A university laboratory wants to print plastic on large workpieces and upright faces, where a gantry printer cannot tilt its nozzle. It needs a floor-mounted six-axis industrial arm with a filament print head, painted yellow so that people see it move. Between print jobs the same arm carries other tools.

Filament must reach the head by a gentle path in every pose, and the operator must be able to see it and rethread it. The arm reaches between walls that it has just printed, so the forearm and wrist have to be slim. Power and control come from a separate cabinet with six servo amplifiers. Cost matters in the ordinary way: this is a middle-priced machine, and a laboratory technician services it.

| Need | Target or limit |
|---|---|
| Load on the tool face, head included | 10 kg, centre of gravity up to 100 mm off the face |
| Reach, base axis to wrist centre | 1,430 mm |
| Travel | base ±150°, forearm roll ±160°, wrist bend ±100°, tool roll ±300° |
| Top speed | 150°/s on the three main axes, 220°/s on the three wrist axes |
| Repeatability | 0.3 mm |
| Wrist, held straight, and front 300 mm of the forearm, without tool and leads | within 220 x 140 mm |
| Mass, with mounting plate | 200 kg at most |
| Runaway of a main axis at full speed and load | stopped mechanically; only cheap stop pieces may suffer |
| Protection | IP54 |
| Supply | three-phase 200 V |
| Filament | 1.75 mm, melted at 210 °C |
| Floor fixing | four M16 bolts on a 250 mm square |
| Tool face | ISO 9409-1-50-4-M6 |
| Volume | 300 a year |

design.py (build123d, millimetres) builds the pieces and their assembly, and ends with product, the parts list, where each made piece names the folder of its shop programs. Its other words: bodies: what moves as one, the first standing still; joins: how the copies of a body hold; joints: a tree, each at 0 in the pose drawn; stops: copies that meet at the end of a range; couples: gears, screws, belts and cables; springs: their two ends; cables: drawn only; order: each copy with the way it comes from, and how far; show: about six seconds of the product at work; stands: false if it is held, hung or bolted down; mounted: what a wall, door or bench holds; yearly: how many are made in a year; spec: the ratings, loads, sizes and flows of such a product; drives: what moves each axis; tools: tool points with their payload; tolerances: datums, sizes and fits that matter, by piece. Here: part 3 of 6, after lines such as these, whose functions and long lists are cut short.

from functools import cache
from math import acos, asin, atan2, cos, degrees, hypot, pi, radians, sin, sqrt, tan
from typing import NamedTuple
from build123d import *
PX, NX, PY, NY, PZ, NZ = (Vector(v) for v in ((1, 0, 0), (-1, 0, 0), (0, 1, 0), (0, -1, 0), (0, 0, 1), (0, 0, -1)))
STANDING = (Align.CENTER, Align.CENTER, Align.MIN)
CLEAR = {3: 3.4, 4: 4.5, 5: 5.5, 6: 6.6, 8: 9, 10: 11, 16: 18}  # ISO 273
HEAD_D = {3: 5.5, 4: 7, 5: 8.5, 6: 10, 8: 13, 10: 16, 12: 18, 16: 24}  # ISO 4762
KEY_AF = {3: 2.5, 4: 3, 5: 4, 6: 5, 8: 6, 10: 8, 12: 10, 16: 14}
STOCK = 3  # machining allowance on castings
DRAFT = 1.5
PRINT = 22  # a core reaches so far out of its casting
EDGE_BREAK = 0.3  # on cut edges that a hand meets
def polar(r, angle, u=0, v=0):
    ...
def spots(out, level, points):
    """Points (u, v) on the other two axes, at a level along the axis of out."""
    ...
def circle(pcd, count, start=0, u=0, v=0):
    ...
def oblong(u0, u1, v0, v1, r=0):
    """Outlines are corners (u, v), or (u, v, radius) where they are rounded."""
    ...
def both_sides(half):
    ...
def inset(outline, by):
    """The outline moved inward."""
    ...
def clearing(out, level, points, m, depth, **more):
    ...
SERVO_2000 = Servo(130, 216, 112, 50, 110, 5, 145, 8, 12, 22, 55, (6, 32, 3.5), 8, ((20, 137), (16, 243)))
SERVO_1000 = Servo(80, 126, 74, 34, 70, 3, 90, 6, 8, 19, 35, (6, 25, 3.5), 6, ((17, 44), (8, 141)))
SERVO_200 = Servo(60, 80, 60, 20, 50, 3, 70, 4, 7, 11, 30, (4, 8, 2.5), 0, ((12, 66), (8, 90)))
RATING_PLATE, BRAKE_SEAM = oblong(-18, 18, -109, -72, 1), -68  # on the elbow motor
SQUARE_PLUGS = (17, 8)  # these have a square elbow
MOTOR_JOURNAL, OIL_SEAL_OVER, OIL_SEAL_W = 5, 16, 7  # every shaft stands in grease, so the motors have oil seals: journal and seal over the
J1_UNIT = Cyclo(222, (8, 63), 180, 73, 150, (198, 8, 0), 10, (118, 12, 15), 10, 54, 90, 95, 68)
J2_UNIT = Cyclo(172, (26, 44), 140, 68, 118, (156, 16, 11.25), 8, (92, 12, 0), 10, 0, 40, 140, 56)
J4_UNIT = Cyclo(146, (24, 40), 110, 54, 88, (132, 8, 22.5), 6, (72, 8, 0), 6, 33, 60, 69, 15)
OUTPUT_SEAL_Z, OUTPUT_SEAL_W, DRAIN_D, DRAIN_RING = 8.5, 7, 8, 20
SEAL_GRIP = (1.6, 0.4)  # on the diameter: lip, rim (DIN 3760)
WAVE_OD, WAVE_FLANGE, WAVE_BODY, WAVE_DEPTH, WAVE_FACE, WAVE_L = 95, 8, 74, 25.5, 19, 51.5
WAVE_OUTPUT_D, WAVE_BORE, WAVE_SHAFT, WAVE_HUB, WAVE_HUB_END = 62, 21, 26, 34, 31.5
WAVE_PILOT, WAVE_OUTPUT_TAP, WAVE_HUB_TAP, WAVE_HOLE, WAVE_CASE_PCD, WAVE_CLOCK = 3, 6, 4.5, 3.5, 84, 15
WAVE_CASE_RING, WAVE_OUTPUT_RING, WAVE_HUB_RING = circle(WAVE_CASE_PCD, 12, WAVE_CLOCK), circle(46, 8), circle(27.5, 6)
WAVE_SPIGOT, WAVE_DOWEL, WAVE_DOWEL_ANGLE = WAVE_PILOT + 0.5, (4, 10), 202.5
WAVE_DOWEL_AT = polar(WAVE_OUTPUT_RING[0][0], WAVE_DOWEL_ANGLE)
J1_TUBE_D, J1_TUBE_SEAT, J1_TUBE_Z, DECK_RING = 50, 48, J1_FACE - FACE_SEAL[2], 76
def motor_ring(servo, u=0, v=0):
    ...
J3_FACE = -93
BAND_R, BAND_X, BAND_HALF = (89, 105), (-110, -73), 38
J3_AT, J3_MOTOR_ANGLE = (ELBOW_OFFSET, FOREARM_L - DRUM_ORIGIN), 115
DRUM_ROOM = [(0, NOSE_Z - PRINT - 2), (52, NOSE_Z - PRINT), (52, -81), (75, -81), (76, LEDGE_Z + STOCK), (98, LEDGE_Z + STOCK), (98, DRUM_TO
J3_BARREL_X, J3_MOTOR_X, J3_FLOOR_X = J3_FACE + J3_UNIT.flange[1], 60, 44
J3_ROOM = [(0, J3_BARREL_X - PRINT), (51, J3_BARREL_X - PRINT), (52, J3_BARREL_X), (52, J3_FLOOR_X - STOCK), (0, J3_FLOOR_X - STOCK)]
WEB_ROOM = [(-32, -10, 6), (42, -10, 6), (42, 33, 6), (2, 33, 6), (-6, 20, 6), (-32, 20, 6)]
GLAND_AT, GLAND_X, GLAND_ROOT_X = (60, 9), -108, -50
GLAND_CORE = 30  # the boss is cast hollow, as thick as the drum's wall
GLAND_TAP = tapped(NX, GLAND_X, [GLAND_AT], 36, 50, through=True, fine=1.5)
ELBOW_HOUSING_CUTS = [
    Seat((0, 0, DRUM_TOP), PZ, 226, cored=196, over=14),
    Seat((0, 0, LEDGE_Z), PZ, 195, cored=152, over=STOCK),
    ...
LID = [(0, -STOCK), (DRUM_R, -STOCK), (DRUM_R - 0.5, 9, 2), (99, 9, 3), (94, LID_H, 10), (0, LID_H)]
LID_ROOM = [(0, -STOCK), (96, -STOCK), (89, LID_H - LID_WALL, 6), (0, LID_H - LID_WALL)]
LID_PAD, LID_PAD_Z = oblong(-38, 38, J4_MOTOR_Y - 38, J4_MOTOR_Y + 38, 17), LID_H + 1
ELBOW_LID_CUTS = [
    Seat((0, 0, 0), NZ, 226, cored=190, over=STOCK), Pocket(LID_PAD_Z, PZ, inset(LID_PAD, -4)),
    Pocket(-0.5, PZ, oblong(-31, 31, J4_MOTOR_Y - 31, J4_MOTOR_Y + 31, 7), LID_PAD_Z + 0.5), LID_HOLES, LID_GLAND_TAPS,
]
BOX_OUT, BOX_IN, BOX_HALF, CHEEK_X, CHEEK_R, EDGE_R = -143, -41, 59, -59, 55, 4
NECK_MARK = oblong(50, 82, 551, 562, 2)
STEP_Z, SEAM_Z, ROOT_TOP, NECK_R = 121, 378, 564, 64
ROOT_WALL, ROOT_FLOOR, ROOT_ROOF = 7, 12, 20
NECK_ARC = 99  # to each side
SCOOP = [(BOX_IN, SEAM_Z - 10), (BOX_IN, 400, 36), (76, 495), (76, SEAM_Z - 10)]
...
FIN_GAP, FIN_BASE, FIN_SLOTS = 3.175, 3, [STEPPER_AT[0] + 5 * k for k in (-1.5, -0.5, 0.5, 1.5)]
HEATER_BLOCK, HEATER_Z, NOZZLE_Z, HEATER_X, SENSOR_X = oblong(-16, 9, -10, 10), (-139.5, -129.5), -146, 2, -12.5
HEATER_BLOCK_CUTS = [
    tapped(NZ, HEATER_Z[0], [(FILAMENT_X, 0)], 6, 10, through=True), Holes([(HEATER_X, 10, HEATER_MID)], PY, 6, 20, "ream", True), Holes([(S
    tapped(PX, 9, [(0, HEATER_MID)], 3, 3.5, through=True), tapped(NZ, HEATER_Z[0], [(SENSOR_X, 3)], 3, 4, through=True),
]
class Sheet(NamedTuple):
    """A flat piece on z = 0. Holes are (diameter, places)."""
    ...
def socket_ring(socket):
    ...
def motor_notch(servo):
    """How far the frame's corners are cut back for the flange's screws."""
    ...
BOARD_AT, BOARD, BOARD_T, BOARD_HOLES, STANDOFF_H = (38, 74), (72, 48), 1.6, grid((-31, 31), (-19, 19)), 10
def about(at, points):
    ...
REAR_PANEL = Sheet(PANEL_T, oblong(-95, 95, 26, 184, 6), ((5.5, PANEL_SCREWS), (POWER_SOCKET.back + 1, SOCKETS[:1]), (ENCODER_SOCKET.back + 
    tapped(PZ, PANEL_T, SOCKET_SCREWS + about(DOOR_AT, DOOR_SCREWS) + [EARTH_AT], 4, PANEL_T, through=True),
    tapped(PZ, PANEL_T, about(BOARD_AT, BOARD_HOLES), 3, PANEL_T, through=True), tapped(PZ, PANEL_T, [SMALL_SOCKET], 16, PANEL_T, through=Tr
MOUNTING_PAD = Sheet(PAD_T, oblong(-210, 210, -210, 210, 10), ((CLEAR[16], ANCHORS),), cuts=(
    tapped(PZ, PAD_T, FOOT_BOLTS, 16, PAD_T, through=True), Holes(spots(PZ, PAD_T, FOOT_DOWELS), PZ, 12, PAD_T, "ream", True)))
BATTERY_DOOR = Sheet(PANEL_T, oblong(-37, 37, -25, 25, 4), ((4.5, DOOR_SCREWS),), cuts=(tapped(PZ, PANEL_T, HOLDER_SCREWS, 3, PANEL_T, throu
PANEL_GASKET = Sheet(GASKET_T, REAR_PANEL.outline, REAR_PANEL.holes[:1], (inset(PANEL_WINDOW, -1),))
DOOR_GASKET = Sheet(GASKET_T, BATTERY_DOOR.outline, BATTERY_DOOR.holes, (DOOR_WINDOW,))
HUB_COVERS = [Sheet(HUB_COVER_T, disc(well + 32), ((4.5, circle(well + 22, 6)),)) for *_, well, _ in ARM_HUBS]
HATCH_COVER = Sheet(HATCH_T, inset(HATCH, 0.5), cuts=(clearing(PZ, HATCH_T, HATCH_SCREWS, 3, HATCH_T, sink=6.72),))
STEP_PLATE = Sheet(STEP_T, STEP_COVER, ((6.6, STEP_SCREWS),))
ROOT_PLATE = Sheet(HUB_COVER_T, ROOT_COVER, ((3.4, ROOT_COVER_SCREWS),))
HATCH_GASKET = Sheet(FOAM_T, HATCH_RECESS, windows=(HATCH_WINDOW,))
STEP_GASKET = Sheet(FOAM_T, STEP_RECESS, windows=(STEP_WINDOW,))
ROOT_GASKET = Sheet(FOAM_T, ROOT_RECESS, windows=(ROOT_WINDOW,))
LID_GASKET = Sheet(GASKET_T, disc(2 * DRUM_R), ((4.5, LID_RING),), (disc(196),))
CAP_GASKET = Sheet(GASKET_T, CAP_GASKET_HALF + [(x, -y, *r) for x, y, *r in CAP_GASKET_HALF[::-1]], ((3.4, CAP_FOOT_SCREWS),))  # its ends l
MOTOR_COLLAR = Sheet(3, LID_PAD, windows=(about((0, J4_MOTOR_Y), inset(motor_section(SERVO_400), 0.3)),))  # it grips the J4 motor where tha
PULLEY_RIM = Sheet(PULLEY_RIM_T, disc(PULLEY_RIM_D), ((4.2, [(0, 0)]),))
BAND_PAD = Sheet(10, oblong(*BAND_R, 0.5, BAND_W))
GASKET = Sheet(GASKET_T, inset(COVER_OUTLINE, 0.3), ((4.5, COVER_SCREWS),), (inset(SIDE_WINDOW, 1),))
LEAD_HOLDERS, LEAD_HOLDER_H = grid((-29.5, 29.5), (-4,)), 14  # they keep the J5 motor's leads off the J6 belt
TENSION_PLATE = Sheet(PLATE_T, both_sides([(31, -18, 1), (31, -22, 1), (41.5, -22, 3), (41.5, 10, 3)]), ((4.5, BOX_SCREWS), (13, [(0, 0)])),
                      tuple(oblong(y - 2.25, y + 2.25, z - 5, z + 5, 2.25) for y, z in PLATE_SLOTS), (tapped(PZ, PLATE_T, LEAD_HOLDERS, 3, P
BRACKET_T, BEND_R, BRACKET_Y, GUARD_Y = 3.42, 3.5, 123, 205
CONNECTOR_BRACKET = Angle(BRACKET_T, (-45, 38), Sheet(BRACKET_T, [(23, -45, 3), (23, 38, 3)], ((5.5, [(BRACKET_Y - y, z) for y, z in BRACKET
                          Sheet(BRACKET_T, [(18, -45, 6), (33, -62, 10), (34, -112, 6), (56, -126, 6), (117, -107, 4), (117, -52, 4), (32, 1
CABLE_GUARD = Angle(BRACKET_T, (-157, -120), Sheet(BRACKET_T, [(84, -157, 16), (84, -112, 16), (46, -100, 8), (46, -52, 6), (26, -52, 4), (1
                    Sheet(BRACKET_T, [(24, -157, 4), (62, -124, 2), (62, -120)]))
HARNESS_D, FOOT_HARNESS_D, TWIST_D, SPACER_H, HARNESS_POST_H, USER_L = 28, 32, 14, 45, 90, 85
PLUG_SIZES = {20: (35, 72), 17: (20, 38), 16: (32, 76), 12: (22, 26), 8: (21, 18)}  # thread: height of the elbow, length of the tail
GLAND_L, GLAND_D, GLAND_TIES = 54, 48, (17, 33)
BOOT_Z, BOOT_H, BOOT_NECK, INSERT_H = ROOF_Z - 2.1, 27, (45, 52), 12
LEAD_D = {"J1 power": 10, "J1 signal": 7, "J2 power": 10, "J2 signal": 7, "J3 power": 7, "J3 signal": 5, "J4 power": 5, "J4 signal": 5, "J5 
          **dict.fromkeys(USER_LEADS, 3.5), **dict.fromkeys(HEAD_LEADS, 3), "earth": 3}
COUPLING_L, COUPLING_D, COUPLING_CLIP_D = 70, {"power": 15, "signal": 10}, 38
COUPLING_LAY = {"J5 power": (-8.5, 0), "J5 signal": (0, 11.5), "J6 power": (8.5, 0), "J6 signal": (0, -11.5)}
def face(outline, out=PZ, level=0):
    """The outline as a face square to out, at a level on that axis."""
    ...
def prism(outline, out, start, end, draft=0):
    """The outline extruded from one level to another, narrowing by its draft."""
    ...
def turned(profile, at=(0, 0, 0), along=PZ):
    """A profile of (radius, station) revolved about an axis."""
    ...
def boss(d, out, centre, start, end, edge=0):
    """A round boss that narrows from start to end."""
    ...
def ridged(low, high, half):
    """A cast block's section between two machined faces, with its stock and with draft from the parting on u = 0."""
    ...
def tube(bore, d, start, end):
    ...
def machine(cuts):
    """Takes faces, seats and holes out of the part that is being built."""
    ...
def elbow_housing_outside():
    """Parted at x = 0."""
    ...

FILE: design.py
@cache
def elbow_housing_room():
    with BuildPart() as cores:
        add(turned(DRUM_ROOM))
        add(boss(GLAND_CORE, PX, GLAND_AT, GLAND_ROOT_X, GLAND_X - PRINT))
        add(prism(WEB_ROOM, PY, 80, 132))
        add(turned(J3_ROOM, (0, *J3_AT), PX))
    return cores.part


def make_elbow_housing():
    with BuildPart() as housing:
        add(elbow_housing_outside())
        add(elbow_housing_room(), mode=Mode.SUBTRACT)
        machine(ELBOW_HOUSING_CUTS)
    return housing.part


def elbow_lid_outside():
    with BuildPart() as casting:
        add(turned(LID))
        add(prism(inset(LID_PAD, -0.5), PZ, 5, LID_PAD_Z + STOCK, DRAFT))
    return casting.part


def make_elbow_lid():
    with BuildPart() as lid:
        add(elbow_lid_outside())
        add(turned(LID_ROOM), mode=Mode.SUBTRACT)
        machine(ELBOW_LID_CUTS)
    return lid.part


def root_plan():
    """A box that runs on into the round neck."""
    crease = (NECK_R - BOX_HALF * sin(radians(NECK_ARC))) / cos(radians(NECK_ARC))
    half = [(BOX_OUT + 1.3, -BOX_HALF, EDGE_R), (crease, -BOX_HALF, 40), (*polar(NECK_R / cos(radians(NECK_ARC / 2)), -NECK_ARC / 2), NECK_R)]
    return [(BOX_OUT, 0, 0)] + half + [(x, -y, r) for x, y, r in half[::-1]]


@cache
def forearm_root_outside():
    """Parted at y = 0."""
    with BuildPart() as casting:
        add(prism(root_plan(), PZ, SEAM_Z - 5, ROOT_TOP + 5))
        loft([face([(x - abs(y) * tan(radians(1.2)), z + abs(y) * tan(radians(0.7)), *r) for x, z, *r in SCOOP], PY, y) for y in (-NECK_R - 2, 0, NECK_R + 2)], ruled=True, mode=Mode.SUBTRACT)
        fillet([e for e in casting.edges(Select.NEW) if abs(e.center().Y) > 1 and e.center().Z > SEAM_Z], 4)
        add(prism(ridged(SEAM_Z, ROOT_TOP, 70), PX, BOX_OUT - 5, NECK_R + 5), mode=Mode.INTERSECT)
        add(prism(NECK_MARK, PY, 0, -20, DRAFT))
    return casting.part


@cache
def forearm_root_room():
    with BuildPart() as core:
        add(prism([(x, y, max(r, 4) if r or y else 0) for x, y, r in inset(root_plan(), ROOT_WALL)], PZ, SEAM_Z + ROOT_FLOOR, ROOT_TOP - ROOT_ROOF))
        add(prism(SCOOP_INSIDE, PY, -70, 70), mode=Mode.SUBTRACT)
        add(prism(MOTOR_WAY, PZ, SEAM_Z - PRINT, SEAM_Z + 30))
        add(turned([(0, ROOT_TOP - 30), (15, ROOT_TOP - 30), (15, ROOT_TOP + PRINT), (0, ROOT_TOP + PRINT + 1)]))
    return core.part


def make_forearm_root():
    with BuildPart() as root:
        add(forearm_root_outside())
        add(forearm_root_room(), mode=Mode.SUBTRACT)
        machine(FOREARM_ROOT_CUTS)
    return root.part


@cache
def forearm_outside():
    """Parted at y = 0."""
    plan = both_sides([(CHEEK_R - 1, -CHEEK_R, CHEEK_R - 1), (BOX_HALF, STEP_Z + 30), (BOX_HALF, SEAM_Z + 10)])
    with BuildPart() as casting:
        add([prism(FOREARM_SIDE, PY, 0, side * (BOX_HALF + 1), 1.2) for side in (-1, 1)])
        add(prism(plan, PX, BOX_OUT - 5, BOX_IN + 5), mode=Mode.INTERSECT)
        rim = [e for e in casting.edges(Select.NEW) if e.center().Z < SEAM_Z]
        fillet([e for e in rim if e.center().X < CHEEK_X - 6 or e.center().Z > STEP_Z + 5], EDGE_R)
        add([prism(SIDE_PANEL, PY, side * (BOX_HALF - 1), side * (BOX_HALF + SIDE_PANEL_H), 30) for side in (-1, 1)])
        with BuildPart():  # the cover's seat stands out of the taper
            add(prism(inset(COVER_OUTLINE, -7), PX, -90, COVER_X - 2, 12))
            add(prism(oblong(-60, 60, -60, 40), PX, -80, -130), mode=Mode.INTERSECT)
    return casting.part


@cache
def forearm_room():
    with BuildPart() as core:
        add(prism(BAY + [(x, -y, *r) for x, y, *r in BAY[::-1]], PZ, BAY_Z, END_WALL_Z))
        add(prism(MOTOR_WAY, PZ, END_WALL_Z - 2, SEAM_Z + PRINT))
        add(prism(CHEEK_ROOM, PX, -70, -112))
        add(prism(inset(SIDE_WINDOW, 2), PX, RAIL_X - 2, COVER_X - 3))
        add(prism(inset(COVER_OUTLINE, 2), PX, COVER_X - 2, BOX_OUT - PRINT))
        add(prism(HATCH_WINDOW, PX, -55, BOX_IN + PRINT))
        bore, floor = WAVE_BODY / 2 - STOCK, J5_SEAT - WAVE_DEPTH + STOCK - 0.5
        add(turned([(0, -106), (21, -106), (21, floor), (bore, floor), (bore, CHEEK_X + PRINT), (0, CHEEK_X + PRINT)], along=PX))
        add([turned(tube(0, PORT_BOSS_D, -BOX_HALF, PORT_BOSS_Y), (x, 0, z), PY) for port in CHEEK_PORTS for x, _, z in port.at], mode=Mode.SUBTRACT)
    return core.part


def make_forearm():
    with BuildPart() as forearm:
        add(forearm_outside())
        add(forearm_room(), mode=Mode.SUBTRACT)
        machine(FOREARM_CUTS)
    return forearm.part


def under_cover_back(outline, wall):
    """The outline, drafted, up to the cover's curved back."""
    foot = COVER_SEAT + STOCK
    back = [(foot + 5, COVER_BACK[0][1]), *COVER_BACK, (foot + 5, COVER_BACK[-1][1])]
    with BuildPart() as solid:
        add(prism(outline, PX, foot, BOX_OUT - 4, DRAFT))
        add(prism([(x + wall, *rest) for x, *rest in back], PY, -60, 60), mode=Mode.INTERSECT)
        crown = [f for f in solid.faces() if f.normal_at().X < -0.9]
        fillet([e for f in crown for e in f.edges() if sum(e in g.edges() for g in crown) == 1], 3 if wall else 5)
    return solid.part


def side_cover_outside():
    return under_cover_back(inset(COVER_OUTLINE, 1), 0)


def side_cover_room():
    return under_cover_back(inset(SIDE_WINDOW, 3), COVER_WALL)


def make_side_cover():
    with BuildPart() as cover:
        add(side_cover_outside())
        add(side_cover_room(), mode=Mode.SUBTRACT)
        machine(SIDE_COVER_CUTS)
    return cover.part


@cache
def wrist_body_outside():
    """Parted at y = 0."""
    (back, front), (low, high) = DISC_X, RING_Z
    with BuildPart() as casting:
        add(prism([(back + 5, -RING_R, 34), (RING_R, -RING_R, RING_R), (RING_R, RING_R, RING_R), (back + 5, RING_R, 34)], PZ, low - 5, high + 5))
        add(prism(ridged(low, high, 60), PX, back, RING_R + 1), mode=Mode.INTERSECT)
        add([prism(DISC_MARK, PY, 0, end, 3) for end in (-5, 5)])
        with BuildPart():
            add(turned([(0, back - 4), (DISC_R, back - 4), (DISC_R, front + 4, 7), (0, front + 4)], along=PX))
            add(prism([(x, y) for y, x in ridged(back, front, 60)], PZ, -60, 60), mode=Mode.INTERSECT)
    return casting.part


@cache
def wrist_body_room():
    with BuildPart() as core:
        bore, room = WAVE_BODY / 2 - STOCK, BEVEL_ROOM_D / 2 + 1
        add(turned([(0, J6_SEAT - PRINT - 2), (bore, J6_SEAT - PRINT), (bore, WRIST_ROOF - 2), (0, WRIST_ROOF - 2)]))
        add(turned([(0, WRIST_FLOOR), (room, WRIST_FLOOR, 3), (room, DISC_X[1] + 11), (0, DISC_X[1] + 12)], along=PX))
        add([turned(tube(0, GREASE_WAY[1], WRIST_PORT_AT[1] - 3, WRIST_ROOF - 3), (WRIST_PORT_AT[0], side * GREASE_WAY[0], 0)) for side in (-1, 1)])
    return core.part


def make_wrist_body():
    with BuildPart() as wrist:
        add(wrist_body_outside())
        add(wrist_body_room(), mode=Mode.SUBTRACT)
        machine(WRIST_BODY_CUTS)
    return wrist.part


@cache
def wrist_cap_outside():
    """An arch on the disc, and a forked foot on the ring."""
    back, low, fork = DISC_X[1] - STOCK, RING_Z[1] - STOCK, CAP_FORK_R - STOCK
    with BuildPart() as casting:
        add(prism([(back, low), (CAP_FOOT_X, low + 1), (CAP_FOOT_X, CAP_FOOT_Z - 0.5, 3), (CAP_X - 0.5, CAP_FOOT_Z + 0.5, 10), (CAP_X - 0.5, 8), (back, 8)], PY, -50, 50))
        add(prism([(back, -CAP_FOOT_HALF), (CAP_FOOT_X + 1, 1 - CAP_FOOT_HALF), (CAP_FOOT_X + 1, CAP_FOOT_HALF - 1), (back, CAP_FOOT_HALF)], PZ, low, 10), mode=Mode.INTERSECT)
        add(prism([(-fork, -fork, fork), (CAP_FOOT_X + 4, -fork - 1), (CAP_FOOT_X + 4, fork + 1), (-fork, fork, fork)], PZ, low, 10), mode=Mode.SUBTRACT)
        with BuildPart():
            add(boss(2 * CAP_R, PX, (0, 0), back, CAP_X, 2.5))
            add(prism([(back, low + 0.2), (CAP_X, low + 0.6), (CAP_X, 60), (back, 60)], PY, -60, 60), mode=Mode.INTERSECT)
    return casting.part


def make_wrist_cap():
    with BuildPart() as cap:
        add(wrist_cap_outside())
        machine(WRIST_CAP_CUTS)
    return cap.part


# ================================================================ turned and milled pieces
def make_round(profile, cuts=()):
    with BuildPart() as piece:
        revolve(face(profile, PY), Axis.Z)
        machine(cuts)
    return piece.part


def tooth_gap(module, teeth, backlash=BACKLASH):
    """One flank of an involute gap of 20 degrees that lies on +x: root, and foot, middle and end of the involute."""
    pitch = module * teeth / 2
    base, root = pitch * cos(radians(20)), pitch - 1.25 * module

    def on_flank(r):
        roll = acos(min(base / r, 1))
        return polar(r, degrees((pi * module / 2 + backlash) / (2 * pitch) + tan(roll) - roll - tan(radians(20)) + radians(20)))

    foot = on_flank(max(base, root + 0.3 * module))
    return [(root, on_flank(root)[1] - 0.15 * module), foot, on_flank(pitch), on_flank(pitch + 1.15 * module)]


def gap_face(left, right):
    edges = [Edge.make_line(left[0], right[0]), Edge.make_line(left[3], right[3])]
    for flank in (left, right):
        edges += [Edge.make_line(*flank[:2]), Edge.make_three_point_arc(*flank[1:])]
    return Face(Wire(edges))


def bore_of(profile):
    return 2 * min(r for r, _ in profile)


def keyway(bore, width):
    """DIN 6885, through the hub toward +x."""
    Box(bore / 2 + KEYWAY_H[width], width, 400, align=(Align.MIN, Align.CENTER, Align.CENTER), mode=Mode.SUBTRACT)


def make_key(key, shaft, at):
    """DIN 6885 A, as it lies in its shaft."""
    width, length, depth = key
    return prism(oblong(-width / 2, width / 2, at - length / 2, at + length / 2, width / 2), PX, shaft / 2 - depth, shaft / 2 - depth + width)


def make_spur(gear):
    flank = tooth_gap(gear.module, gear.teeth)
    with BuildPart() as wheel:
        add(make_round(gear.blank, gear.holes))
        with BuildSketch(Plane.XY.offset(gear.span[0] - 1)):
            with PolarLocations(0, gear.teeth, 180 / gear.teeth):
                add(gap_face(flank, [(x, -y) for x, y in flank]))
        extrude(amount=gear.span[1] - gear.span[0] + 2, mode=Mode.SUBTRACT)
        if gear.key:
            keyway(bore_of(gear.blank), gear.key)
    return wheel.part


def bevel_flank(gear):
    """(height, half width) of the gap on the back cone."""
    virtual = gear.teeth / cos(atan2(gear.teeth, gear.mate))
    root, *involute = [(x - gear.module * virtual / 2, y) for x, y in tooth_gap(gear.module, virtual, 2 * BACKLASH)]
    return [(root[0] + 0.05 * gear.module, root[1] + 0.15 * gear.module), *involute]


def make_bevel(gear, blank, cuts):
    with BuildPart() as gap:
        loft([gap_face(*([gear.point(h, side * w, scale) for h, w in bevel_flank(gear)] for side in (1, -1))) for scale in (gear.face - RUN_OUT, 1.03)], ruled=True)
    with BuildPart() as wheel:
        add(make_round(blank, cuts))
        with PolarLocations(0, gear.teeth):
            add(gap.part, mode=Mode.SUBTRACT)
    return wheel.part


def groove_r(teeth):
    return pitch_r(teeth) - BELT_LAND - GROOVE_DEPTH + GROOVE_D / 2


def belt_grooves(teeth, middle, width):
    half = GROOVE_D / 2
    groove = prism(oblong(groove_r(teeth) - half, groove_r(teeth) + 3 * half, -half, half, half), PZ, middle - width / 2, middle + width / 2)
    with PolarLocations(0, teeth):
        add(groove, mode=Mode.SUBTRACT)


def make_j1_centre_gear():
    return make_spur(J1_GEAR)

def make_j1_pinion():
    return make_spur(J1_PINION)


def make_j3_gear():
    return make_spur(J3_GEAR)


def make_j3_pinion():
    return make_spur(J3_PINION)


def make_j4_centre_gear():
    return make_spur(J4_GEAR)


def make_j4_pinion():
    return make_spur(J4_PINION)


def make_cross_bevel_gear():
    return make_bevel(CROSS_BEVEL, CROSS_BEVEL_BLANK, [CROSS_BEVEL_HOLES])


def make_j6_bevel_gear():
    with BuildPart() as gear:
        add(make_bevel(J6_BEVEL, J6_BEVEL_BLANK, [J6_BEVEL_HOLES]))
        add(turned(tube(*J6_BEVEL_GROOVE, J6_WEB + 1)), mode=Mode.SUBTRACT)
    return gear.part


def make_j5_pulley():
    with BuildPart() as pulley:
        add(make_round(J5_PULLEY, [J5_PULLEY_HOLES]))
        belt_grooves(J5_TEETH, BELT_X[0], PULLEY_W + 1)
    return pulley.part


def make_j6_pulley():
    with BuildPart() as pulley:
        add(make_round(J6_PULLEY))
        belt_grooves(J6_TEETH, BELT_X[1], PULLEY_W)
        keyway(CROSS_D, CROSS_KEY[0])
    return pulley.part


def make_cross_shaft():
    with BuildPart() as shaft:
        add(make_round(CROSS_SHAFT, CROSS_SHAFT_CUTS))
        add(make_key(CROSS_KEY, CROSS_D, CROSS_KEY_AT), mode=Mode.SUBTRACT)
    return shaft.part


@cache
def make_drive_shaft():
    with BuildPart() as shaft:
        add(make_round(DRIVE_SHAFT))
        add([make_key(DRIVE_KEY, DRIVE_D, at) for at in DRIVE_KEYS_AT], mode=Mode.SUBTRACT)
    return shaft.part


@cache
def make_mitre_spacer():
    return make_round(MITRE_SPACER)


def make_j1_cable_tube():
    return make_round(J1_TUBE)


def make_j4_cable_tube():
    return make_round(J4_TUBE)


def make_roll_shaft():
    return make_round(ROLL_SHAFT, ROLL_SHAFT_CUTS)


def make_gear_cover():
    return make_round(GEAR_COVER, GEAR_COVER_CUTS)


def make_tool_flange():
    return make_round(TOOL_FLANGE, TOOL_FLANGE_CUTS)


def make_wrist_guide():
    return make_round(WRIST_GUIDE)


def make_stop_post():
    return make_round(STOP_POST, POST_PULLER_TAPS[:1])


@cache
def make_elbow_stop_post():
    return make_round(ELBOW_STOP_POST, POST_PULLER_TAPS[1:])


def make_filament_bush():
    return make_round(FILAMENT_BUSH, FILAMENT_BUSH_CUTS)


def make_block(outline, out, start, end, cuts):
    with BuildPart() as block:
        add(prism(outline, out, start, end))
        machine(cuts)
    return block.part


@cache
def make_mitre_box():
    return make_block(MITRE_BOX, PY, -BOX_SIDE, BOX_SIDE, MITRE_BOX_CUTS)


def band_outline():
    (inner, outer), slant = BAND_R, cos(radians(BAND_HALF))
    return [polar(outer, 90 - BAND_HALF), (0, outer / slant, outer), polar(outer, 90 + BAND_HALF), polar(inner, 90 + BAND_HALF), (0, inner / slant, inner), polar(inner, 90 - BAND_HALF)]


def make_stop_band():
    return make_block(band_outline(), PX, *BAND_X, [BAND_HOLES, BAND_PIN_HOLES, BAND_PULLER_TAP])


def make_head_bracket():
    return make_round(HEAD_DISC, HEAD_BRACKET_CUTS)


def make_stepper_plate():
    return make_block(HEAD_SQUARE, PX, *WEB_X, STEPPER_PLATE_CUTS)


def make_feed_block():
    return make_block(FEED_BLOCK, PX, FEED_X, WEB_X[0], FEED_BLOCK_CUTS)


def make_idler_slide():
    return make_block(IDLER_SLIDE, PX, *SLIDE_FACES, [SLIDE_FORK, SLIDE_PIN_HOLE])


def make_heat_sink():
    with BuildPart() as sink:
        add(make_block(HEAD_SQUARE, PX, SINK_X, FEED_X, [SINK_HOLES, FAN_TAPS]))
        with Locations(*[(SINK_X, y, STEPPER_AT[1]) for y in FIN_SLOTS]):
            Box(2 * (FEED_X - FIN_BASE - SINK_X), FIN_GAP, STEPPER + 2, mode=Mode.SUBTRACT)
    return sink.part


def make_heater_block():
    return make_block(HEATER_BLOCK, PZ, *HEATER_Z, HEATER_BLOCK_CUTS)


# ================================================================ sheet
def make_sheet(sheet):
    with BuildPart() as plate:
        add(prism(sheet.outline, PZ, 0, sheet.t))
        for window in sheet.windows:
            add(prism(window, PZ, 0, sheet.t), mode=Mode.SUBTRACT)
        for d, places in sheet.holes:
            with Locations(*places):
                Hole(d / 2)
        machine(sheet.cuts)
    return plate.part


def make_angle(angle):
    reach, (first, last) = angle.t + BEND_R, angle.span
    foot, leg = (make_sheet(side._replace(outline=[(reach, first), *side.outline, (reach, last)])) for side in (angle.foot, angle.leg))
    with BuildPart() as bracket:
        revolve(face(oblong(first, last, 0, angle.t), PX, -reach), Axis((-reach, 0, reach), NY), 90)
        add(Plane((0, 0, angle.t), NX, NZ) * foot)
        add(Plane((0, 0, 0), PZ, NX) * leg)
    return bracket.part


def make_mounting_pad():
    with BuildPart() as pad:
        add(make_sheet(MOUNTING_PAD))
        chamfer([e for side in (0, -1) for e in pad.faces().sort_by(Axis.Z)[side].outer_wire().edges()], EDGE_BREAK)
    return pad.part


def make_rear_panel():
    return make_sheet(REAR_PANEL)


def make_battery_door():
    return make_sheet(BATTERY_DOOR)


def make_panel_gasket():
    return make_sheet(PANEL_GASKET)


def make_door_gasket():
    return make_sheet(DOOR_GASKET)


def make_shoulder_cover():
    return make_sheet(HUB_COVERS[0])


def make_elbow_cover():
    return make_sheet(HUB_COVERS[1])


def make_hatch_cover():
    return make_sheet(HATCH_COVER)


def make_step_cover():
    return make_sheet(STEP_PLATE)


def make_root_cover():
    return make_sheet(ROOT_PLATE)


def make_cover_gasket():
    return make_sheet(GASKET)


def make_hatch_gasket():
    return make_sheet(HATCH_GASKET)


def make_step_gasket():
    return make_sheet(STEP_GASKET)


def make_root_gasket():
    return make_sheet(ROOT_GASKET)


def make_lid_gasket():
    return make_sheet(LID_GASKET)


def make_cap_gasket():
    return make_sheet(CAP_GASKET)


def make_motor_collar():
    return make_sheet(MOTOR_COLLAR)


def make_j6_pulley_rim():
    return make_sheet(PULLEY_RIM)


@cache
def make_tension_plate():
    return make_sheet(TENSION_PLATE)


@cache
def make_stop_pad():
    return make_sheet(BAND_PAD)


def make_connector_bracket():
    return make_angle(CONNECTOR_BRACKET)


def make_cable_guard():
    return make_angle(CABLE_GUARD)


def make_battery_board():
    return make_sheet(Sheet(BOARD_T, oblong(-BOARD[0] / 2, BOARD[0] / 2, -BOARD[1] / 2, BOARD[1] / 2), ((3.2, BOARD_HOLES),)))


# ================================================================ bought: servo motors, flange on z = 0 and shaft up
def plain_holes(points, d, start, end):
    with Locations(*spots(PZ, (start + end) / 2, points)):
        Cylinder(d / 2, abs(end - start), mode=Mode.SUBTRACT)


def square(side, r=0, u=0, v=0):
    return oblong(u - side / 2, u + side / 2, v - side / 2, v + side / 2, r)


def socket_at(servo, which):
    return (servo.cap_d / 2 if which else servo.frame / 2, 0, -servo.plugs[which][1])


def stack_of(servo):
    return -round(0.66 * servo.body), -servo.flange - 4


@cache
def make_motor_housing(servo):
    half, room, notch = servo.frame / 2, round(0.37 * servo.frame), motor_notch(servo)
    with BuildPart() as housing:
        for start, end, step in ((0, 0.13, 0), (0.13, 0.9, 0.6), (0.9, 1, 0)):  # end shields and frame
            with BuildSketch(Plane.XY.offset(-start * servo.body)):
                Rectangle(servo.frame - 2 * step, servo.frame - 2 * step)
                with GridLocations(servo.frame, servo.frame, 2, 2):
                    RectangleRounded(2 * notch, 2 * notch, HEAD_D[servo.screw] / 2 + 2, mode=Mode.SUBTRACT)
                chamfer([v for v in vertices() if max(abs(v.X), abs(v.Y)) > half - 1], servo.frame / 24)
            extrude(amount=(start - end) * servo.body)
        add(prism(square(servo.frame, servo.frame / 10), PZ, -servo.flange, 0))
        add(turned(broken(tube(0, servo.pilot - PLAY, 0, servo.pilot_h), 2)))
        add(turned(tube(0, servo.plugs[0][0] + 6, -3, 0), socket_at(servo, 0), PX))
        add(turned(tube(0, servo.plugs[0][0], -6, 0), socket_at(servo, 0), PX), mode=Mode.SUBTRACT)
        add(turned(tube(servo.pilot + 2.4, servo.pilot + 6.6, -1.15, 0)), mode=Mode.SUBTRACT)
        if servo is SERVO_1000:
            add(prism(RATING_PLATE, PX, half - 1, half))
            with BuildSketch(Plane.XY.offset(BRAKE_SEAM)):
                Rectangle(servo.frame, servo.frame)
                Rectangle(servo.frame - 2.4, servo.frame - 2.4, mode=Mode.SUBTRACT)
            extrude(amount=1, mode=Mode.SUBTRACT)
        plain_holes([(0, 0)], 2 * room, -servo.body, stack_of(servo)[1])
        plain_holes([(0, 0)], servo.shaft + 5.2, -servo.body, servo.pilot_h)
        plain_holes([(0, 0)], servo.shaft + OIL_SEAL_OVER, servo.pilot_h - OIL_SEAL_W, servo.pilot_h)
        plain_holes(motor_ring(servo), CLEAR[servo.screw], -servo.flange, 0)
    return housing.part


@cache
def make_motor_seal(servo):
    """In the front shield, its lip toward the grease; lip and rim have their free sizes."""
    return make_shaft_seal(servo.shaft + MOTOR_JOURNAL - SEAL_GRIP[0], servo.shaft + OIL_SEAL_OVER + SEAL_GRIP[1], OIL_SEAL_W)


@cache
def make_motor_stator(servo):
    return make_round(tube(servo.frame / 2 + 1, 2 * round(0.37 * servo.frame), *stack_of(servo)))


@cache
def make_motor_brake(servo):
    return make_round(tube(servo.shaft + 5.2, 2 * round(0.37 * servo.frame), -servo.body, stack_of(servo)[0] - 6))


def key_at(servo):
    return servo.shaft_l - 3 - servo.key[1] / 2


@cache
def make_motor_key(servo):
    return make_key(servo.key, servo.shaft, key_at(servo))


@cache
def make_motor_rotor(servo):
    r, collar, magnets, (low, high) = servo.shaft / 2, (servo.shaft + MOTOR_JOURNAL) / 2, servo.frame / 4, stack_of(servo)
    with BuildPart() as rotor:
        add(turned(broken([(0, -servo.body - 6), (collar, -servo.body - 6), (collar, low), (magnets, low), (magnets, high - 0.3), (collar, high - 0.3),
                           (collar, servo.pilot_h + 1), (r, servo.pilot_h + 1), (r, servo.shaft_l), (0, servo.shaft_l)], 8)))
        add(make_motor_key(servo), mode=Mode.SUBTRACT)
        if servo.end_screw:
            plain_holes([(0, 0)], servo.end_screw, servo.shaft_l - 2.5 * servo.end_screw, servo.shaft_l)
    return rotor.part


def sunk_heads(places, d, back):
    """The heads of a bought unit's own screws, sunk in its back."""
    with Locations(*spots(PZ, back, places)):
        Cylinder(d / 2 + 0.4, 2.5, align=STANDING, mode=Mode.SUBTRACT)
    with Locations(*spots(PZ, back + 0.5, places)):
        Cylinder(d / 2, 2, align=STANDING)
    add([prism(about(at, hexagon(d / 2)), PZ, back, back + 2) for at in places], mode=Mode.SUBTRACT)


@cache
def make_motor_encoder(servo):
    r, end = servo.cap_d / 2, -servo.body - servo.cap
    with BuildPart() as cap:
        add(prism([(*p, r / 2) for p in circle(servo.cap_d / cos(pi / 8), 8, 22.5)], PZ, end + 2, -servo.body))
        fillet(cap.faces().sort_by(Axis.Z)[0].edges(), 1)
        add(turned([(0, end), (r - 4, end), (r - 2, end + 2), (0, end + 2)]))
        add(turned(tube(0, servo.plugs[1][0], -6, 0), socket_at(servo, 1), PX), mode=Mode.SUBTRACT)
        plain_holes([(0, 0)], servo.shaft + 5.2, -servo.body - 6.3, -servo.body)
        sunk_heads(circle(servo.cap_d - 17, 4, 45), 5.5, end)
    return cap.part


@cache
def make_angled_plug(thread):
    """Keyed motor plug; its tail points along +x."""
    (height, length), r = PLUG_SIZES[thread], 0.56 * thread
    nut, tail = (0.35 * height, r) if thread > 12 else (5, 0.45 * thread)
    with BuildPart() as plug:
        add(turned([(0, -5), (thread / 2, -5), (thread / 2, 0), (r + 1.5, 0), (r + 1.5, nut), (r, nut), (r, height + r, 0.9 * r), (0, height + r)]))
        add(turned([(0, 0), (tail - 0.7, 0), (tail - 0.7, 0.5 * length), (tail + 0.6, 0.5 * length), (tail + 0.6, 0.7 * length), (tail - 1, 0.7 * length), (tail - 1, 0.76 * length),
                    (tail, 0.76 * length), (tail, length - 2), (0.8 * tail, length), (0, length)], (0, 0, height), PX))
        if thread in SQUARE_PLUGS:
            add(prism(square(2 * r + 0.4, r / 3), PZ, nut, height + r + 0.2))
    return plug.part


# ================================================================ bought: reducers
def main_bearings(unit):
    return [unit.groove - 6 if unit is J4_UNIT else OUTPUT_SEAL_Z + OUTPUT_SEAL_W + 1.5, unit.length - 14]


@cache
def make_cyclo_bearing(unit):
    """Angular contact."""
    return make_round(tube(unit.carrier + 0.1, unit.body - 8, 0, 11))


def make_cyclo_seal(unit):
    """Between case and carrier, outside the main bearing; lip and rim have their free sizes."""
    return make_shaft_seal(unit.carrier - SEAL_GRIP[0], unit.body - 8 + SEAL_GRIP[1], OUTPUT_SEAL_W)


def case_holes(unit):
    sunk = 20 if unit is J1_UNIT else 0
    out, level = (PZ, unit.flange[1]) if unit is J4_UNIT else (NZ, unit.flange[0])
    return clearing(out, level, circle(*unit.case_ring), unit.case_screw, unit.flange[1] - unit.flange[0], bore=(17.5 * bool(sunk), sunk))


J4_THROUGH_HOLES = clearing(PZ, J4_UNIT.length, circle(*J4_UNIT.carrier_ring), 6, J4_UNIT.length, bore=(11, 6.5))


def make_cyclo_case(unit):
    bore, body, rim, (low, high) = unit.carrier / 2 + 0.4, (unit.body - PLAY) / 2, unit.od / 2, unit.flange
    with BuildPart() as case:
        add(turned(broken(tube(2 * bore, 2 * body, min(low, 8) - 3 * (unit is J4_UNIT), unit.length), 1, 2)))
        add(turned(broken(tube(2 * bore, 2 * rim, low, high), 1, 2)))
        add(turned(tube(unit.body - 3, unit.body, unit.groove - 1.4, unit.groove + 1.4)), mode=Mode.SUBTRACT)
        for z in main_bearings(unit):
            plain_holes([(0, 0)], unit.body - 8, z, z + 11)
        if unit is not J4_UNIT:
            plain_holes([(0, 0)], unit.body - 8, 0, main_bearings(unit)[0])
        machine([case_holes(unit)])
    return case.part


def make_cyclo_carrier(unit):
    with BuildPart() as carrier:
        add(turned(broken(tube(0, unit.carrier - PLAY, 0, unit.length), 1, 2)))
        plain_holes([(0, 0)], (unit.bore or 12) + 8.4, 0 if unit.bore else 8, unit.length)
        if unit is not J2_UNIT:  # the input's own bearing runs here; at J2 the motor's shaft alone carries the input gear
            plain_holes([(0, 0)], (unit.bore or 12) + 14.4, 8, 14)
        if not unit.bore:
            plain_holes([(0, 0)], DRAIN_D, 0, 8)
        if unit is J4_UNIT:
            machine([J4_THROUGH_HOLES])
        else:
            plain_holes(circle(*unit.carrier_ring), unit.carrier_screw, 0, 2 * unit.carrier_screw)
    return carrier.part


def make_cyclo_input(unit):
    bore, neck, r, shoulder = unit.bore / 2, (unit.bore or 12) / 2 + 4, (unit.input_d - PLAY) / 2, unit.length + (3 if unit.bore else 0.4)
    journal = [(neck, 8.1)] if unit is J2_UNIT else [(neck + 3, 8.1), (neck + 3, 13.9), (neck, 13.9)]
    with BuildPart() as shaft:
        add(turned([(bore, 8.1), *journal, (neck, shoulder), (r, shoulder), (r, unit.input_end), (bore, unit.input_end)]))
        if unit.bore:
            screw = sleeve_screw(unit)
            plain_holes(sleeve_ring(unit), screw, unit.input_end - 2 * screw, unit.input_end)
        elif unit is J2_UNIT:  # bored and keyed for the motor
            plain_holes([(0, 0)], SERVO_2000.shaft, unit.input_end - 51, unit.input_end)
            add(prism(oblong(0, SERVO_2000.shaft / 2 + KEYWAY_H[6], -3, 3), PZ, unit.input_end - 51, unit.input_end), mode=Mode.SUBTRACT)
            add(turned(tube(0, 6, 12, r + 1), (0, 0, J2_SET_SCREW), PX), mode=Mode.SUBTRACT)
        else:  # journal for gear and bearing
            add(turned(broken(tube(0, J3_JOURNAL, unit.input_end, J3_FLOOR_X + 9 - J3_FACE), 2)))
            add(make_key(J3_KEY, J3_JOURNAL, J3_KEY_AT), mode=Mode.SUBTRACT)
    return shaft.part


def make_wave_housing():
    with BuildPart() as case:
        with Locations((0, 0, -WAVE_DEPTH)):
            Cylinder(WAVE_BODY / 2, WAVE_DEPTH + WAVE_FACE - WAVE_SPIGOT, align=STANDING)
        chamfer(case.edges().filter_by(GeomType.CIRCLE), 0.8)
        Cylinder(WAVE_OD / 2, WAVE_FLANGE, align=STANDING)
        with Locations((0, 0, WAVE_FLANGE)):
            with PolarLocations(WAVE_CASE_PCD / 2, len(WAVE_CASE_RING)):
                Hole(WAVE_HOLE / 2, WAVE_FLANGE)
        with BuildSketch(Plane.XY.offset(0.2 * WAVE_DEPTH - WAVE_DEPTH)):  # joint of the input cover
            Circle(WAVE_BODY / 2 + 1)
            Circle(WAVE_BODY / 2 - 0.4, mode=Mode.SUBTRACT)
        extrude(amount=0.5, mode=Mode.SUBTRACT)
        with Locations((0, 0, -WAVE_DEPTH)):
            with PolarLocations(0.43 * WAVE_BODY, 6, start_angle=30):  # sunk screws of the cover
                Cylinder(0.035 * WAVE_BODY, 4, mode=Mode.SUBTRACT)
        with Locations((0, 0, 2)):  # the output turns in here, on its rollers
            Cylinder(WAVE_OUTPUT_D / 2 + 0.45, WAVE_FACE, align=STANDING, mode=Mode.SUBTRACT)
        Hole(WAVE_SHAFT / 2 + 0.45)
    return case.part


def make_wave_output():
    with BuildPart() as output:
        with Locations((0, 0, 2.3)):
            Cylinder((WAVE_OUTPUT_D - PLAY / 2) / 2, WAVE_FACE - 2.3, align=STANDING)
        chamfer(output.edges().filter_by(GeomType.CIRCLE), 0.5)
        with Locations((0, 0, WAVE_FACE)):
            with Locations(*WAVE_OUTPUT_RING):
                Hole(2, WAVE_OUTPUT_TAP)
            with Locations(WAVE_DOWEL_AT):
                Hole(WAVE_DOWEL[0] / 2, WAVE_OUTPUT_TAP)
            Cylinder(WAVE_SHAFT / 2 + 2.5, 2, mode=Mode.SUBTRACT)  # seat of the shaft's seal
        Hole(WAVE_SHAFT / 2 + 0.45)
    return output.part


def make_wave_generator():
    with BuildPart() as shaft:
        with Locations((0, 0, -WAVE_HUB_END)):
            Cylinder(WAVE_SHAFT / 2, WAVE_L, align=STANDING)
            Cylinder(WAVE_HUB / 2, WAVE_HUB_END - WAVE_DEPTH - 0.4, align=STANDING)
            with Locations(*WAVE_HUB_RING):
                Cylinder(1.5, 2 * WAVE_HUB_TAP, mode=Mode.SUBTRACT)
        Hole(WAVE_BORE / 2)
        chamfer(shaft.faces().sort_by(Axis.Z)[-1].edges(), 0.5)
    return shaft.part


@cache
def make_mitre_gear(bore):
    """Its keyway lies under a tooth."""
    rim = MITRE.rim(-15.3)
    blank = [(bore / 2, -MITRE_BACK), (bore / 2 + 1.3, -MITRE_BACK), (bore / 2 + 1.3, 0.5 - MITRE_BACK), (10, 0.5 - MITRE_BACK), (10, rim[0][1]), *rim[:3], (rim[3][0], -MITRE_FRONT), (bore / 2, -MITRE_FRONT)]
    with BuildPart() as gear:
        add(make_bevel(MITRE, blank, []), rotation=(0, 0, 180 / MITRE.teeth))
        keyway(bore, DRIVE_KEY[0] if bore == DRIVE_D else SERVO_200.key[0])
        if bore != DRIVE_D:
            add(turned(tube(0, 4, 0, 10.2), (0, 0, -MITRE_SCREW), NY), mode=Mode.SUBTRACT)
    return gear.part

@cache
def make_drive_pulley():
    (flange, inside, outside), (hub, end), tip = SMALL_PULLEY_FLANGE, SMALL_PULLEY_HUB, pitch_r(DRIVE_TEETH) - BELT_LAND
    with BuildPart() as pulley:
        add(turned([(DRIVE_D / 2, -outside), (flange / 2, -outside), (flange / 2, -inside), (tip, -inside), (tip, inside), (flange / 2, inside), (flange / 2, outside), (hub / 2, outside), (hub / 2, end), (DRIVE_D / 2, end)]))
        belt_grooves(DRIVE_TEETH, 0, 2 * inside)
        keyway(DRIVE_D, DRIVE_KEY[0])
        add(turned(tube(0, 4, 0, hub), (0, 0, SMALL_PULLEY_SCREW), PY), mode=Mode.SUBTRACT)
    return pulley.part


def make_belt(teeth, centres):
    """Round the driven pulley at the origin and the drive pulley up y; its teeth are drawn along the free runs."""
    big, small = pitch_r(teeth), pitch_r(DRIVE_TEETH)
    slant = degrees(asin((big - small) / centres))

    def loop(h):
        a, b = polar(big + h, slant), polar(small + h, slant, 0, centres)
        return Face(Wire([Edge.make_line(a, b), Edge.make_three_point_arc(b, (0, centres + small + h), (-b[0], b[1])), Edge.make_line((-b[0], b[1]), (-a[0], a[1])), Edge.make_three_point_arc((-a[0], a[1]), (0, -big - h), a)]))

    land = big - BELT_LAND
    run = [(land + dx, BELT_PITCH * k + dy) for k in range(3, int(centres / BELT_PITCH) - 2) for dx, dy in ((0.1, -1), (-1.15, -0.4), (-1.15, 0.4), (0.1, 1))]
    with BuildPart() as belt:
        with BuildSketch():
            add(face([*run, (land + 0.5, run[-1][1]), (land + 0.5, run[0][1])]), rotation=slant)
            mirror(about=Plane.YZ)
            add(loop(0.8) - loop(-BELT_LAND))
        extrude(amount=BELT_W / 2, both=True)
    return belt.part


# ================================================================ bought: standard parts
def hexagon(af):
    return circle(af / cos(pi / 6), 6)


def with_socket(profile, af, top, depth):
    with BuildPart() as screw:
        revolve(face(profile, PY), Axis.Z)
        add(prism(hexagon(af), PZ, top - depth, top + 1), mode=Mode.SUBTRACT)
    return screw.part


def shank(m, length):
    return [(0, -length), (m / 2 - 0.4, -length), (m / 2, 0.4 - length)]


@cache
def make_cap_screw(m, length):
    """ISO 4762."""
    r = HEAD_D[m] / 2
    return with_socket([*shank(m, length), (m / 2, 0), (r, 0), (r, 0.9 * m), (0.9 * r, m), (0, m)], KEY_AF[m], m, 0.55 * m)


@cache
def make_button_screw(m, length):
    """ISO 7380."""
    return with_socket([*shank(m, length), (m / 2, 0), (0.95 * m, 0), (0.95 * m, 0.1 * m), (0.65 * m, 0.55 * m, 0.45 * m), (0, 0.55 * m)], KEY_AF[m] - 0.5, 0.55 * m, 0.35 * m)


@cache
def make_sunk_screw(m, length):
    """ISO 10642."""
    return with_socket([*shank(m, length), (m / 2, -0.62 * m), (1.12 * m, 0), (0, 0)], round(0.65 * m), 0, 0.44 * m)


@cache
def make_set_screw(m, length):
    """ISO 4026."""
    return with_socket([*shank(m, length), (m / 2, 0), (0, 0)], m / 2, 0, 0.39 * length)


@cache
def make_screw_plug():
    """DIN 908 M10x1."""
    return with_socket([*shank(10, 8), (5, 0), (7, 0), (7, 3, 0.5), (0, 3)], 5, 3, 5)


@cache
def make_vent_plug():
    """DIN 906 M10x1; its taper isn't drawn"""
    return with_socket([*shank(10, 8), (5, 0), (0, 0)], 5, 0, 4)


@cache
def make_preload_washer(bore, outside):
    """Curved; drawn 0.3 mm higher than it sits."""
    r, t, low, high = outside / 2, 0.25, -0.15, PRELOAD_GAP + 0.15
    with BuildPart() as washer:
        with BuildSketch(Plane.XZ):
            with BuildLine():
                for lift in (0, t):
                    ThreePointArc((-r - 0.2, low + lift), (0, high - t + lift), (r + 0.2, low + lift))
                for x in (-r - 0.2, r + 0.2):
                    Line((x, low), (x, low + t))
            make_face()
        extrude(amount=r + 1, both=True)
        add(turned(tube(bore, outside, -1, 2)), mode=Mode.INTERSECT)
    return washer.part


@cache
def make_ring(bore, outside, width):
    return make_round(tube(bore, outside, 0, width))


@cache
def make_pin(d, length):
    """ISO 2338."""
    return make_round(broken(tube(0, d, 0, length), 1, 2, by=d / 10))


@cache
def make_diamond_pin(d, length):
    """Round under z = 0. Above, it bears only along y, so it sets the angle and leaves the centring to the pilot."""
    with BuildPart() as pin:
        add(turned(broken(tube(0, d - PLAY / 2, 0, length / 2), 2, by=d / 10)))
        add(prism(both_sides([(d / 8, -d / 2), (0.35 * d, 0), (d / 8, d / 2)]), PZ, 0, length / 2), mode=Mode.INTERSECT)
        add(turned(broken(tube(0, d + JOURNAL_TIGHT / 2, -length / 2, 0), 1, by=d / 10)))
    return pin.part


@cache
def make_o_ring(bore, cord):
    with BuildPart() as ring:
        Torus((bore + cord) / 2, cord / 2)
    return ring.part


def make_inner_ring(bore, outside, width):
    return make_ring(bore, bore + 0.32 * (outside - bore), width)


@cache
def make_outer_ring(bore, outside, width):
    """With its balls and shields."""
    lip, land, r = bore / 2 + 0.16 * (outside - bore) + 0.03, outside / 2 - 0.12 * (outside - bore), outside / 2
    return make_round([(lip, 0.3), (land, 0.3), (land, 0), (r, 0), (r, width), (land, width), (land, width - 0.3), (lip, width - 0.3)])


def make_thin_ring(bore, outside, width, inner):
    """A ring of a thin section bearing, with the balls' groove."""
    pitch, ball = (bore + outside) / 2, (outside - bore) / 4
    section = tube(bore, pitch - 0.6 * ball, 0, width) if inner else tube(pitch + 0.6 * ball, outside, 0, width)
    with BuildPart() as ring:
        add(turned(broken(section, 0, 1, 2, 3, by=0.04 * width)))
        with Locations((0, 0, width / 2)):
            Torus(pitch / 2, 0.52 * ball, mode=Mode.SUBTRACT)
    return ring.part


def make_thin_balls(bore, outside, width):
    pitch, ball = (bore + outside) / 2, (outside - bore) / 4
    with BuildPart() as balls:
        add(turned(tube(pitch - 0.35 * ball, pitch + 0.35 * ball, width / 2 - 0.2 * ball, width / 2 + 0.6 * ball)))  # the cage
        with Locations((0, 0, width / 2)):
            with PolarLocations(pitch / 2, THIN_BALLS):
                Sphere(ball / 2)
    return balls.part


def make_shaft_seal(shaft, outside, width):
    """Air side on z = 0."""
    ring = [(0.93, 0), (1, 0.1), (1, 0.9), (0.93, 1), (0.76, 1), (0.72, 0.95), (0.72, 0.28)]
    lip = [(0.3, 0.28), (0.25, 0.42), (0.36, 0.6), (0.36, 0.88), (0.23, 0.95), (0, 0.72), (0.2, 0.28), (0.22, 0)]
    return make_round([(shaft / 2 + a * (outside - shaft) / 2, b * width) for a, b in ring] + [(shaft / 2 + a * width, b * width) for a, b in lip])


@cache
def make_bonded_seal_ring():
    return make_ring(BONDED_SEAL[0] + 1.3, *BONDED_SEAL[1:])


@cache
def make_bonded_seal_lip():
    """Free, it stands 0.15 proud of the ring on each side."""
    r, t = BONDED_SEAL[0] / 2, BONDED_SEAL[2]
    return make_round([(r, 0.3), (r + 0.15, -0.15), (r + 0.35, -0.15), (r + 0.65, 0), (r + 0.65, t), (r + 0.35, t + 0.15), (r + 0.15, t + 0.15), (r, t - 0.3)])


@cache
def make_hole_plug():
    return make_round([(0, 0), (6, 0), (6, -8), (7, -8), (7.55, -6.5), (7.55, 0), (9, 0), (9, 1.2, 1), (0, 1.2)])


@cache
def make_nut(thread, af, height):
    with BuildPart() as nut:
        add(prism(hexagon(af), PZ, 0, height))
        Hole(thread / 2)
    return nut.part


@cache
def make_gland(thread, bore, af, height):
    with BuildPart() as gland:
        add(turned([(0, -8), (thread / 2, -8), (thread / 2, 0), (af / 2 - 1, 0), (af / 2 - 1, height, af / 8), (0, height)]))
        add([prism(hexagon(af), PZ, start * height, end * height) for start, end in ((0, 0.2), (0.4, 0.75))])
        Hole(bore / 2)
    return gland.part


def make_harness_gland():
    """Two ties hold its halves round the harness."""
    r = GLAND_D / 2
    with BuildPart() as gland:
        add(turned([(0, -8), (GLAND_TAP.d / 2, -8), (GLAND_TAP.d / 2, 0), (r, 0), (r, GLAND_L - 10), (r + 2, GLAND_L - 10), (r + 2, GLAND_L, 4), (0, GLAND_L)]))
        add(prism(hexagon(GLAND_D + 2), PZ, 0, 8))
        Hole(HARNESS_D / 2)
    return gland.part


@cache
def make_lead_holder():
    """An eye on an M3 stud; the lead runs along y."""
    with BuildPart() as holder:
        add(turned(tube(0, 3, -2.8, 0)))
        add(prism(hexagon(4.5), PZ, 0, LEAD_HOLDER_H - 3))
        add(turned(tube(5.2, 8.4, -2, 2), (0, 0, LEAD_HOLDER_H), PY))
    return holder.part


@cache
def make_lead_plug():
    """Plug and socket, mated, on a lead that runs along z."""
    with BuildPart() as plug:
        add(prism(oblong(-4, 4, -3, 3, 0.5), PZ, -1, 7))
        add(prism(oblong(-3.2, 3.2, -2.3, 2.3, 0.5), PZ, -6, -1))
        Hole(1.5)
    return plug.part


def clip_eye(d):
    return (0, d / 2 + 9, d / 2 + 2)


@cache
def make_p_clip(d, screw, half=7.5):
    """Screw at the origin; the cable runs along x."""
    with BuildPart() as clip:
        add(prism(oblong(-half, half, -half, clip_eye(d)[1]), PZ, 0, 1.6))
        add(turned(tube(d, d + 3.6, -half, half), clip_eye(d), PX))
        Hole(CLEAR[screw] / 2)
    return clip.part


def make_panel_socket(size):
    r, back = size.shell / 2, size.back / 2
    with BuildPart() as socket:
        add(turned([(0, -16), (back, -16), (back, 0), (r, 0), (r, 22), (r - 3.5, 22), (r - 3.5, 8), (0, 8)]))
        add(prism(square(size.flange, 5), PZ, 0, 3))
        plain_holes(socket_ring(size), CLEAR[4], 0, 3)
        for d, places in size.pins:
            with Locations(*spots(PZ, 12, places)):
                Cylinder(d / 2, 10)
        with Locations((0, r - 3.5, 15)):  # key
            Box(3, 3, 14)
    return socket.part


def make_socket_gasket(size):
    return make_sheet(Sheet(GASKET_T, square(size.flange, 5), ((CLEAR[4], socket_ring(size)), (size.back + 1, [(0, 0)]))))


@cache
def make_small_socket():
    """M12, A-coded, in an M16x1 bush."""
    with BuildPart() as socket:
        add(turned([(0, -10), (8, -10), (8, 0), (9.5, 0), (9.5, 4), (7.5, 4), (7.5, 14), (5.5, 14), (5.5, 6), (4, 6), (4, 13), (0, 13)]))
        plain_holes(circle(5.6, 9) + circle(2.2, 3), 0.6, 8, 13)
    return socket.part


def make_user_connector():
    """Jam-nut socket with its plug and back shell."""
    return make_round([(0, -16), (14, -16), (14, 0), (19, 0), (19, 4), (16, 4), (16, 9), (20, 9), (20, 28, 2), (16, 28), (16, 52), (17.5, 52), (17.5, 62), (13, 72), (13, USER_L, 3), (0, USER_L)])


@cache
def make_standoff(m, height, stud):
    with BuildPart() as post:
        add(prism(hexagon(HEAD_D[m]), PZ, 0, height))
        add(turned(tube(0, m, -stud, 0)))
        plain_holes([(0, 0)], m, height - 2 * m, height)
    return post.part


def make_tube_bush():
    return make_round([(21.3, 0), (J1_TUBE_D / 2 - 0.5, 0), (J1_TUBE_D / 2 - 0.5, -5), (28, -5), (28, 4, 3), (21.3, 4, 3)])


def make_bell_mouth():
    """It lines the J1 tube's lower end."""
    r = bore_of(J1_TUBE) / 2 + 0.3
    return make_round([(19, 14, 1), (19, -10, 8), (28, -10), (28, 0), (r, 0), (r, 14)])


def make_cable_boot():
    """It stands on the turret over the tube's mouth, and turns with the leads."""
    neck, (inner, outer) = BOOT_H - INSERT_H, (d / 2 for d in BOOT_NECK)
    return make_round([(30, 0), (33, 0), (33, neck, 2), (outer, neck + 3), (outer, BOOT_H), (inner, BOOT_H), (inner, neck), (30, neck - 2)])


def lead_holes(lay, start, end, at=(0, 0)):
    for name, place in lay.items():
        plain_holes(about(at, [place]), LEAD_D[name], start, end)


def make_insert(bore, lay):
    """A gland's rubber, 1 mm over its bore, with a hole for each lead; the slits to the holes aren't drawn"""
    with BuildPart() as insert:
        Cylinder(bore / 2 + 0.5, INSERT_H, align=STANDING)
        lead_holes(lay, 0, INSERT_H)
    return insert.part


def make_coupling_insert():
    with BuildPart() as insert:
        Cylinder(COUPLING_CLIP_D / 2 + 0.4, INSERT_H)
        for name, at in COUPLING_LAY.items():
            plain_holes([at], COUPLING_D[name.split()[1]] - 0.5, -INSERT_H, INSERT_H)
    return insert.part


@cache
def make_coupling(d):
    """Plug and socket, screwed together, along z."""
    half = [(0, COUPLING_L / 2), (0.3 * d, COUPLING_L / 2), (0.45 * d, COUPLING_L / 2 - 9), (0.45 * d, 10), (d / 2, 10)]
    return make_round(half + [(r, -z) for r, z in half[::-1]])


def make_root_pillar():
    with BuildPart() as pillar:
        add(prism(hexagon(10), PZ, 0, SPACER_H))
        for start, end in ((0, 12), (SPACER_H - 12, SPACER_H)):
            plain_holes([(0, 0)], 5, start, end)
    return pillar.part


def make_roll_bush():
    r = bore_of(J4_TUBE) / 2 + 0.3
    return make_round([(11.5, -8), (r, -8), (r, 0), (J4_TUBE_D / 2, 0), (J4_TUBE_D / 2, 1.5), (11.5, 1.5, 1.4)])
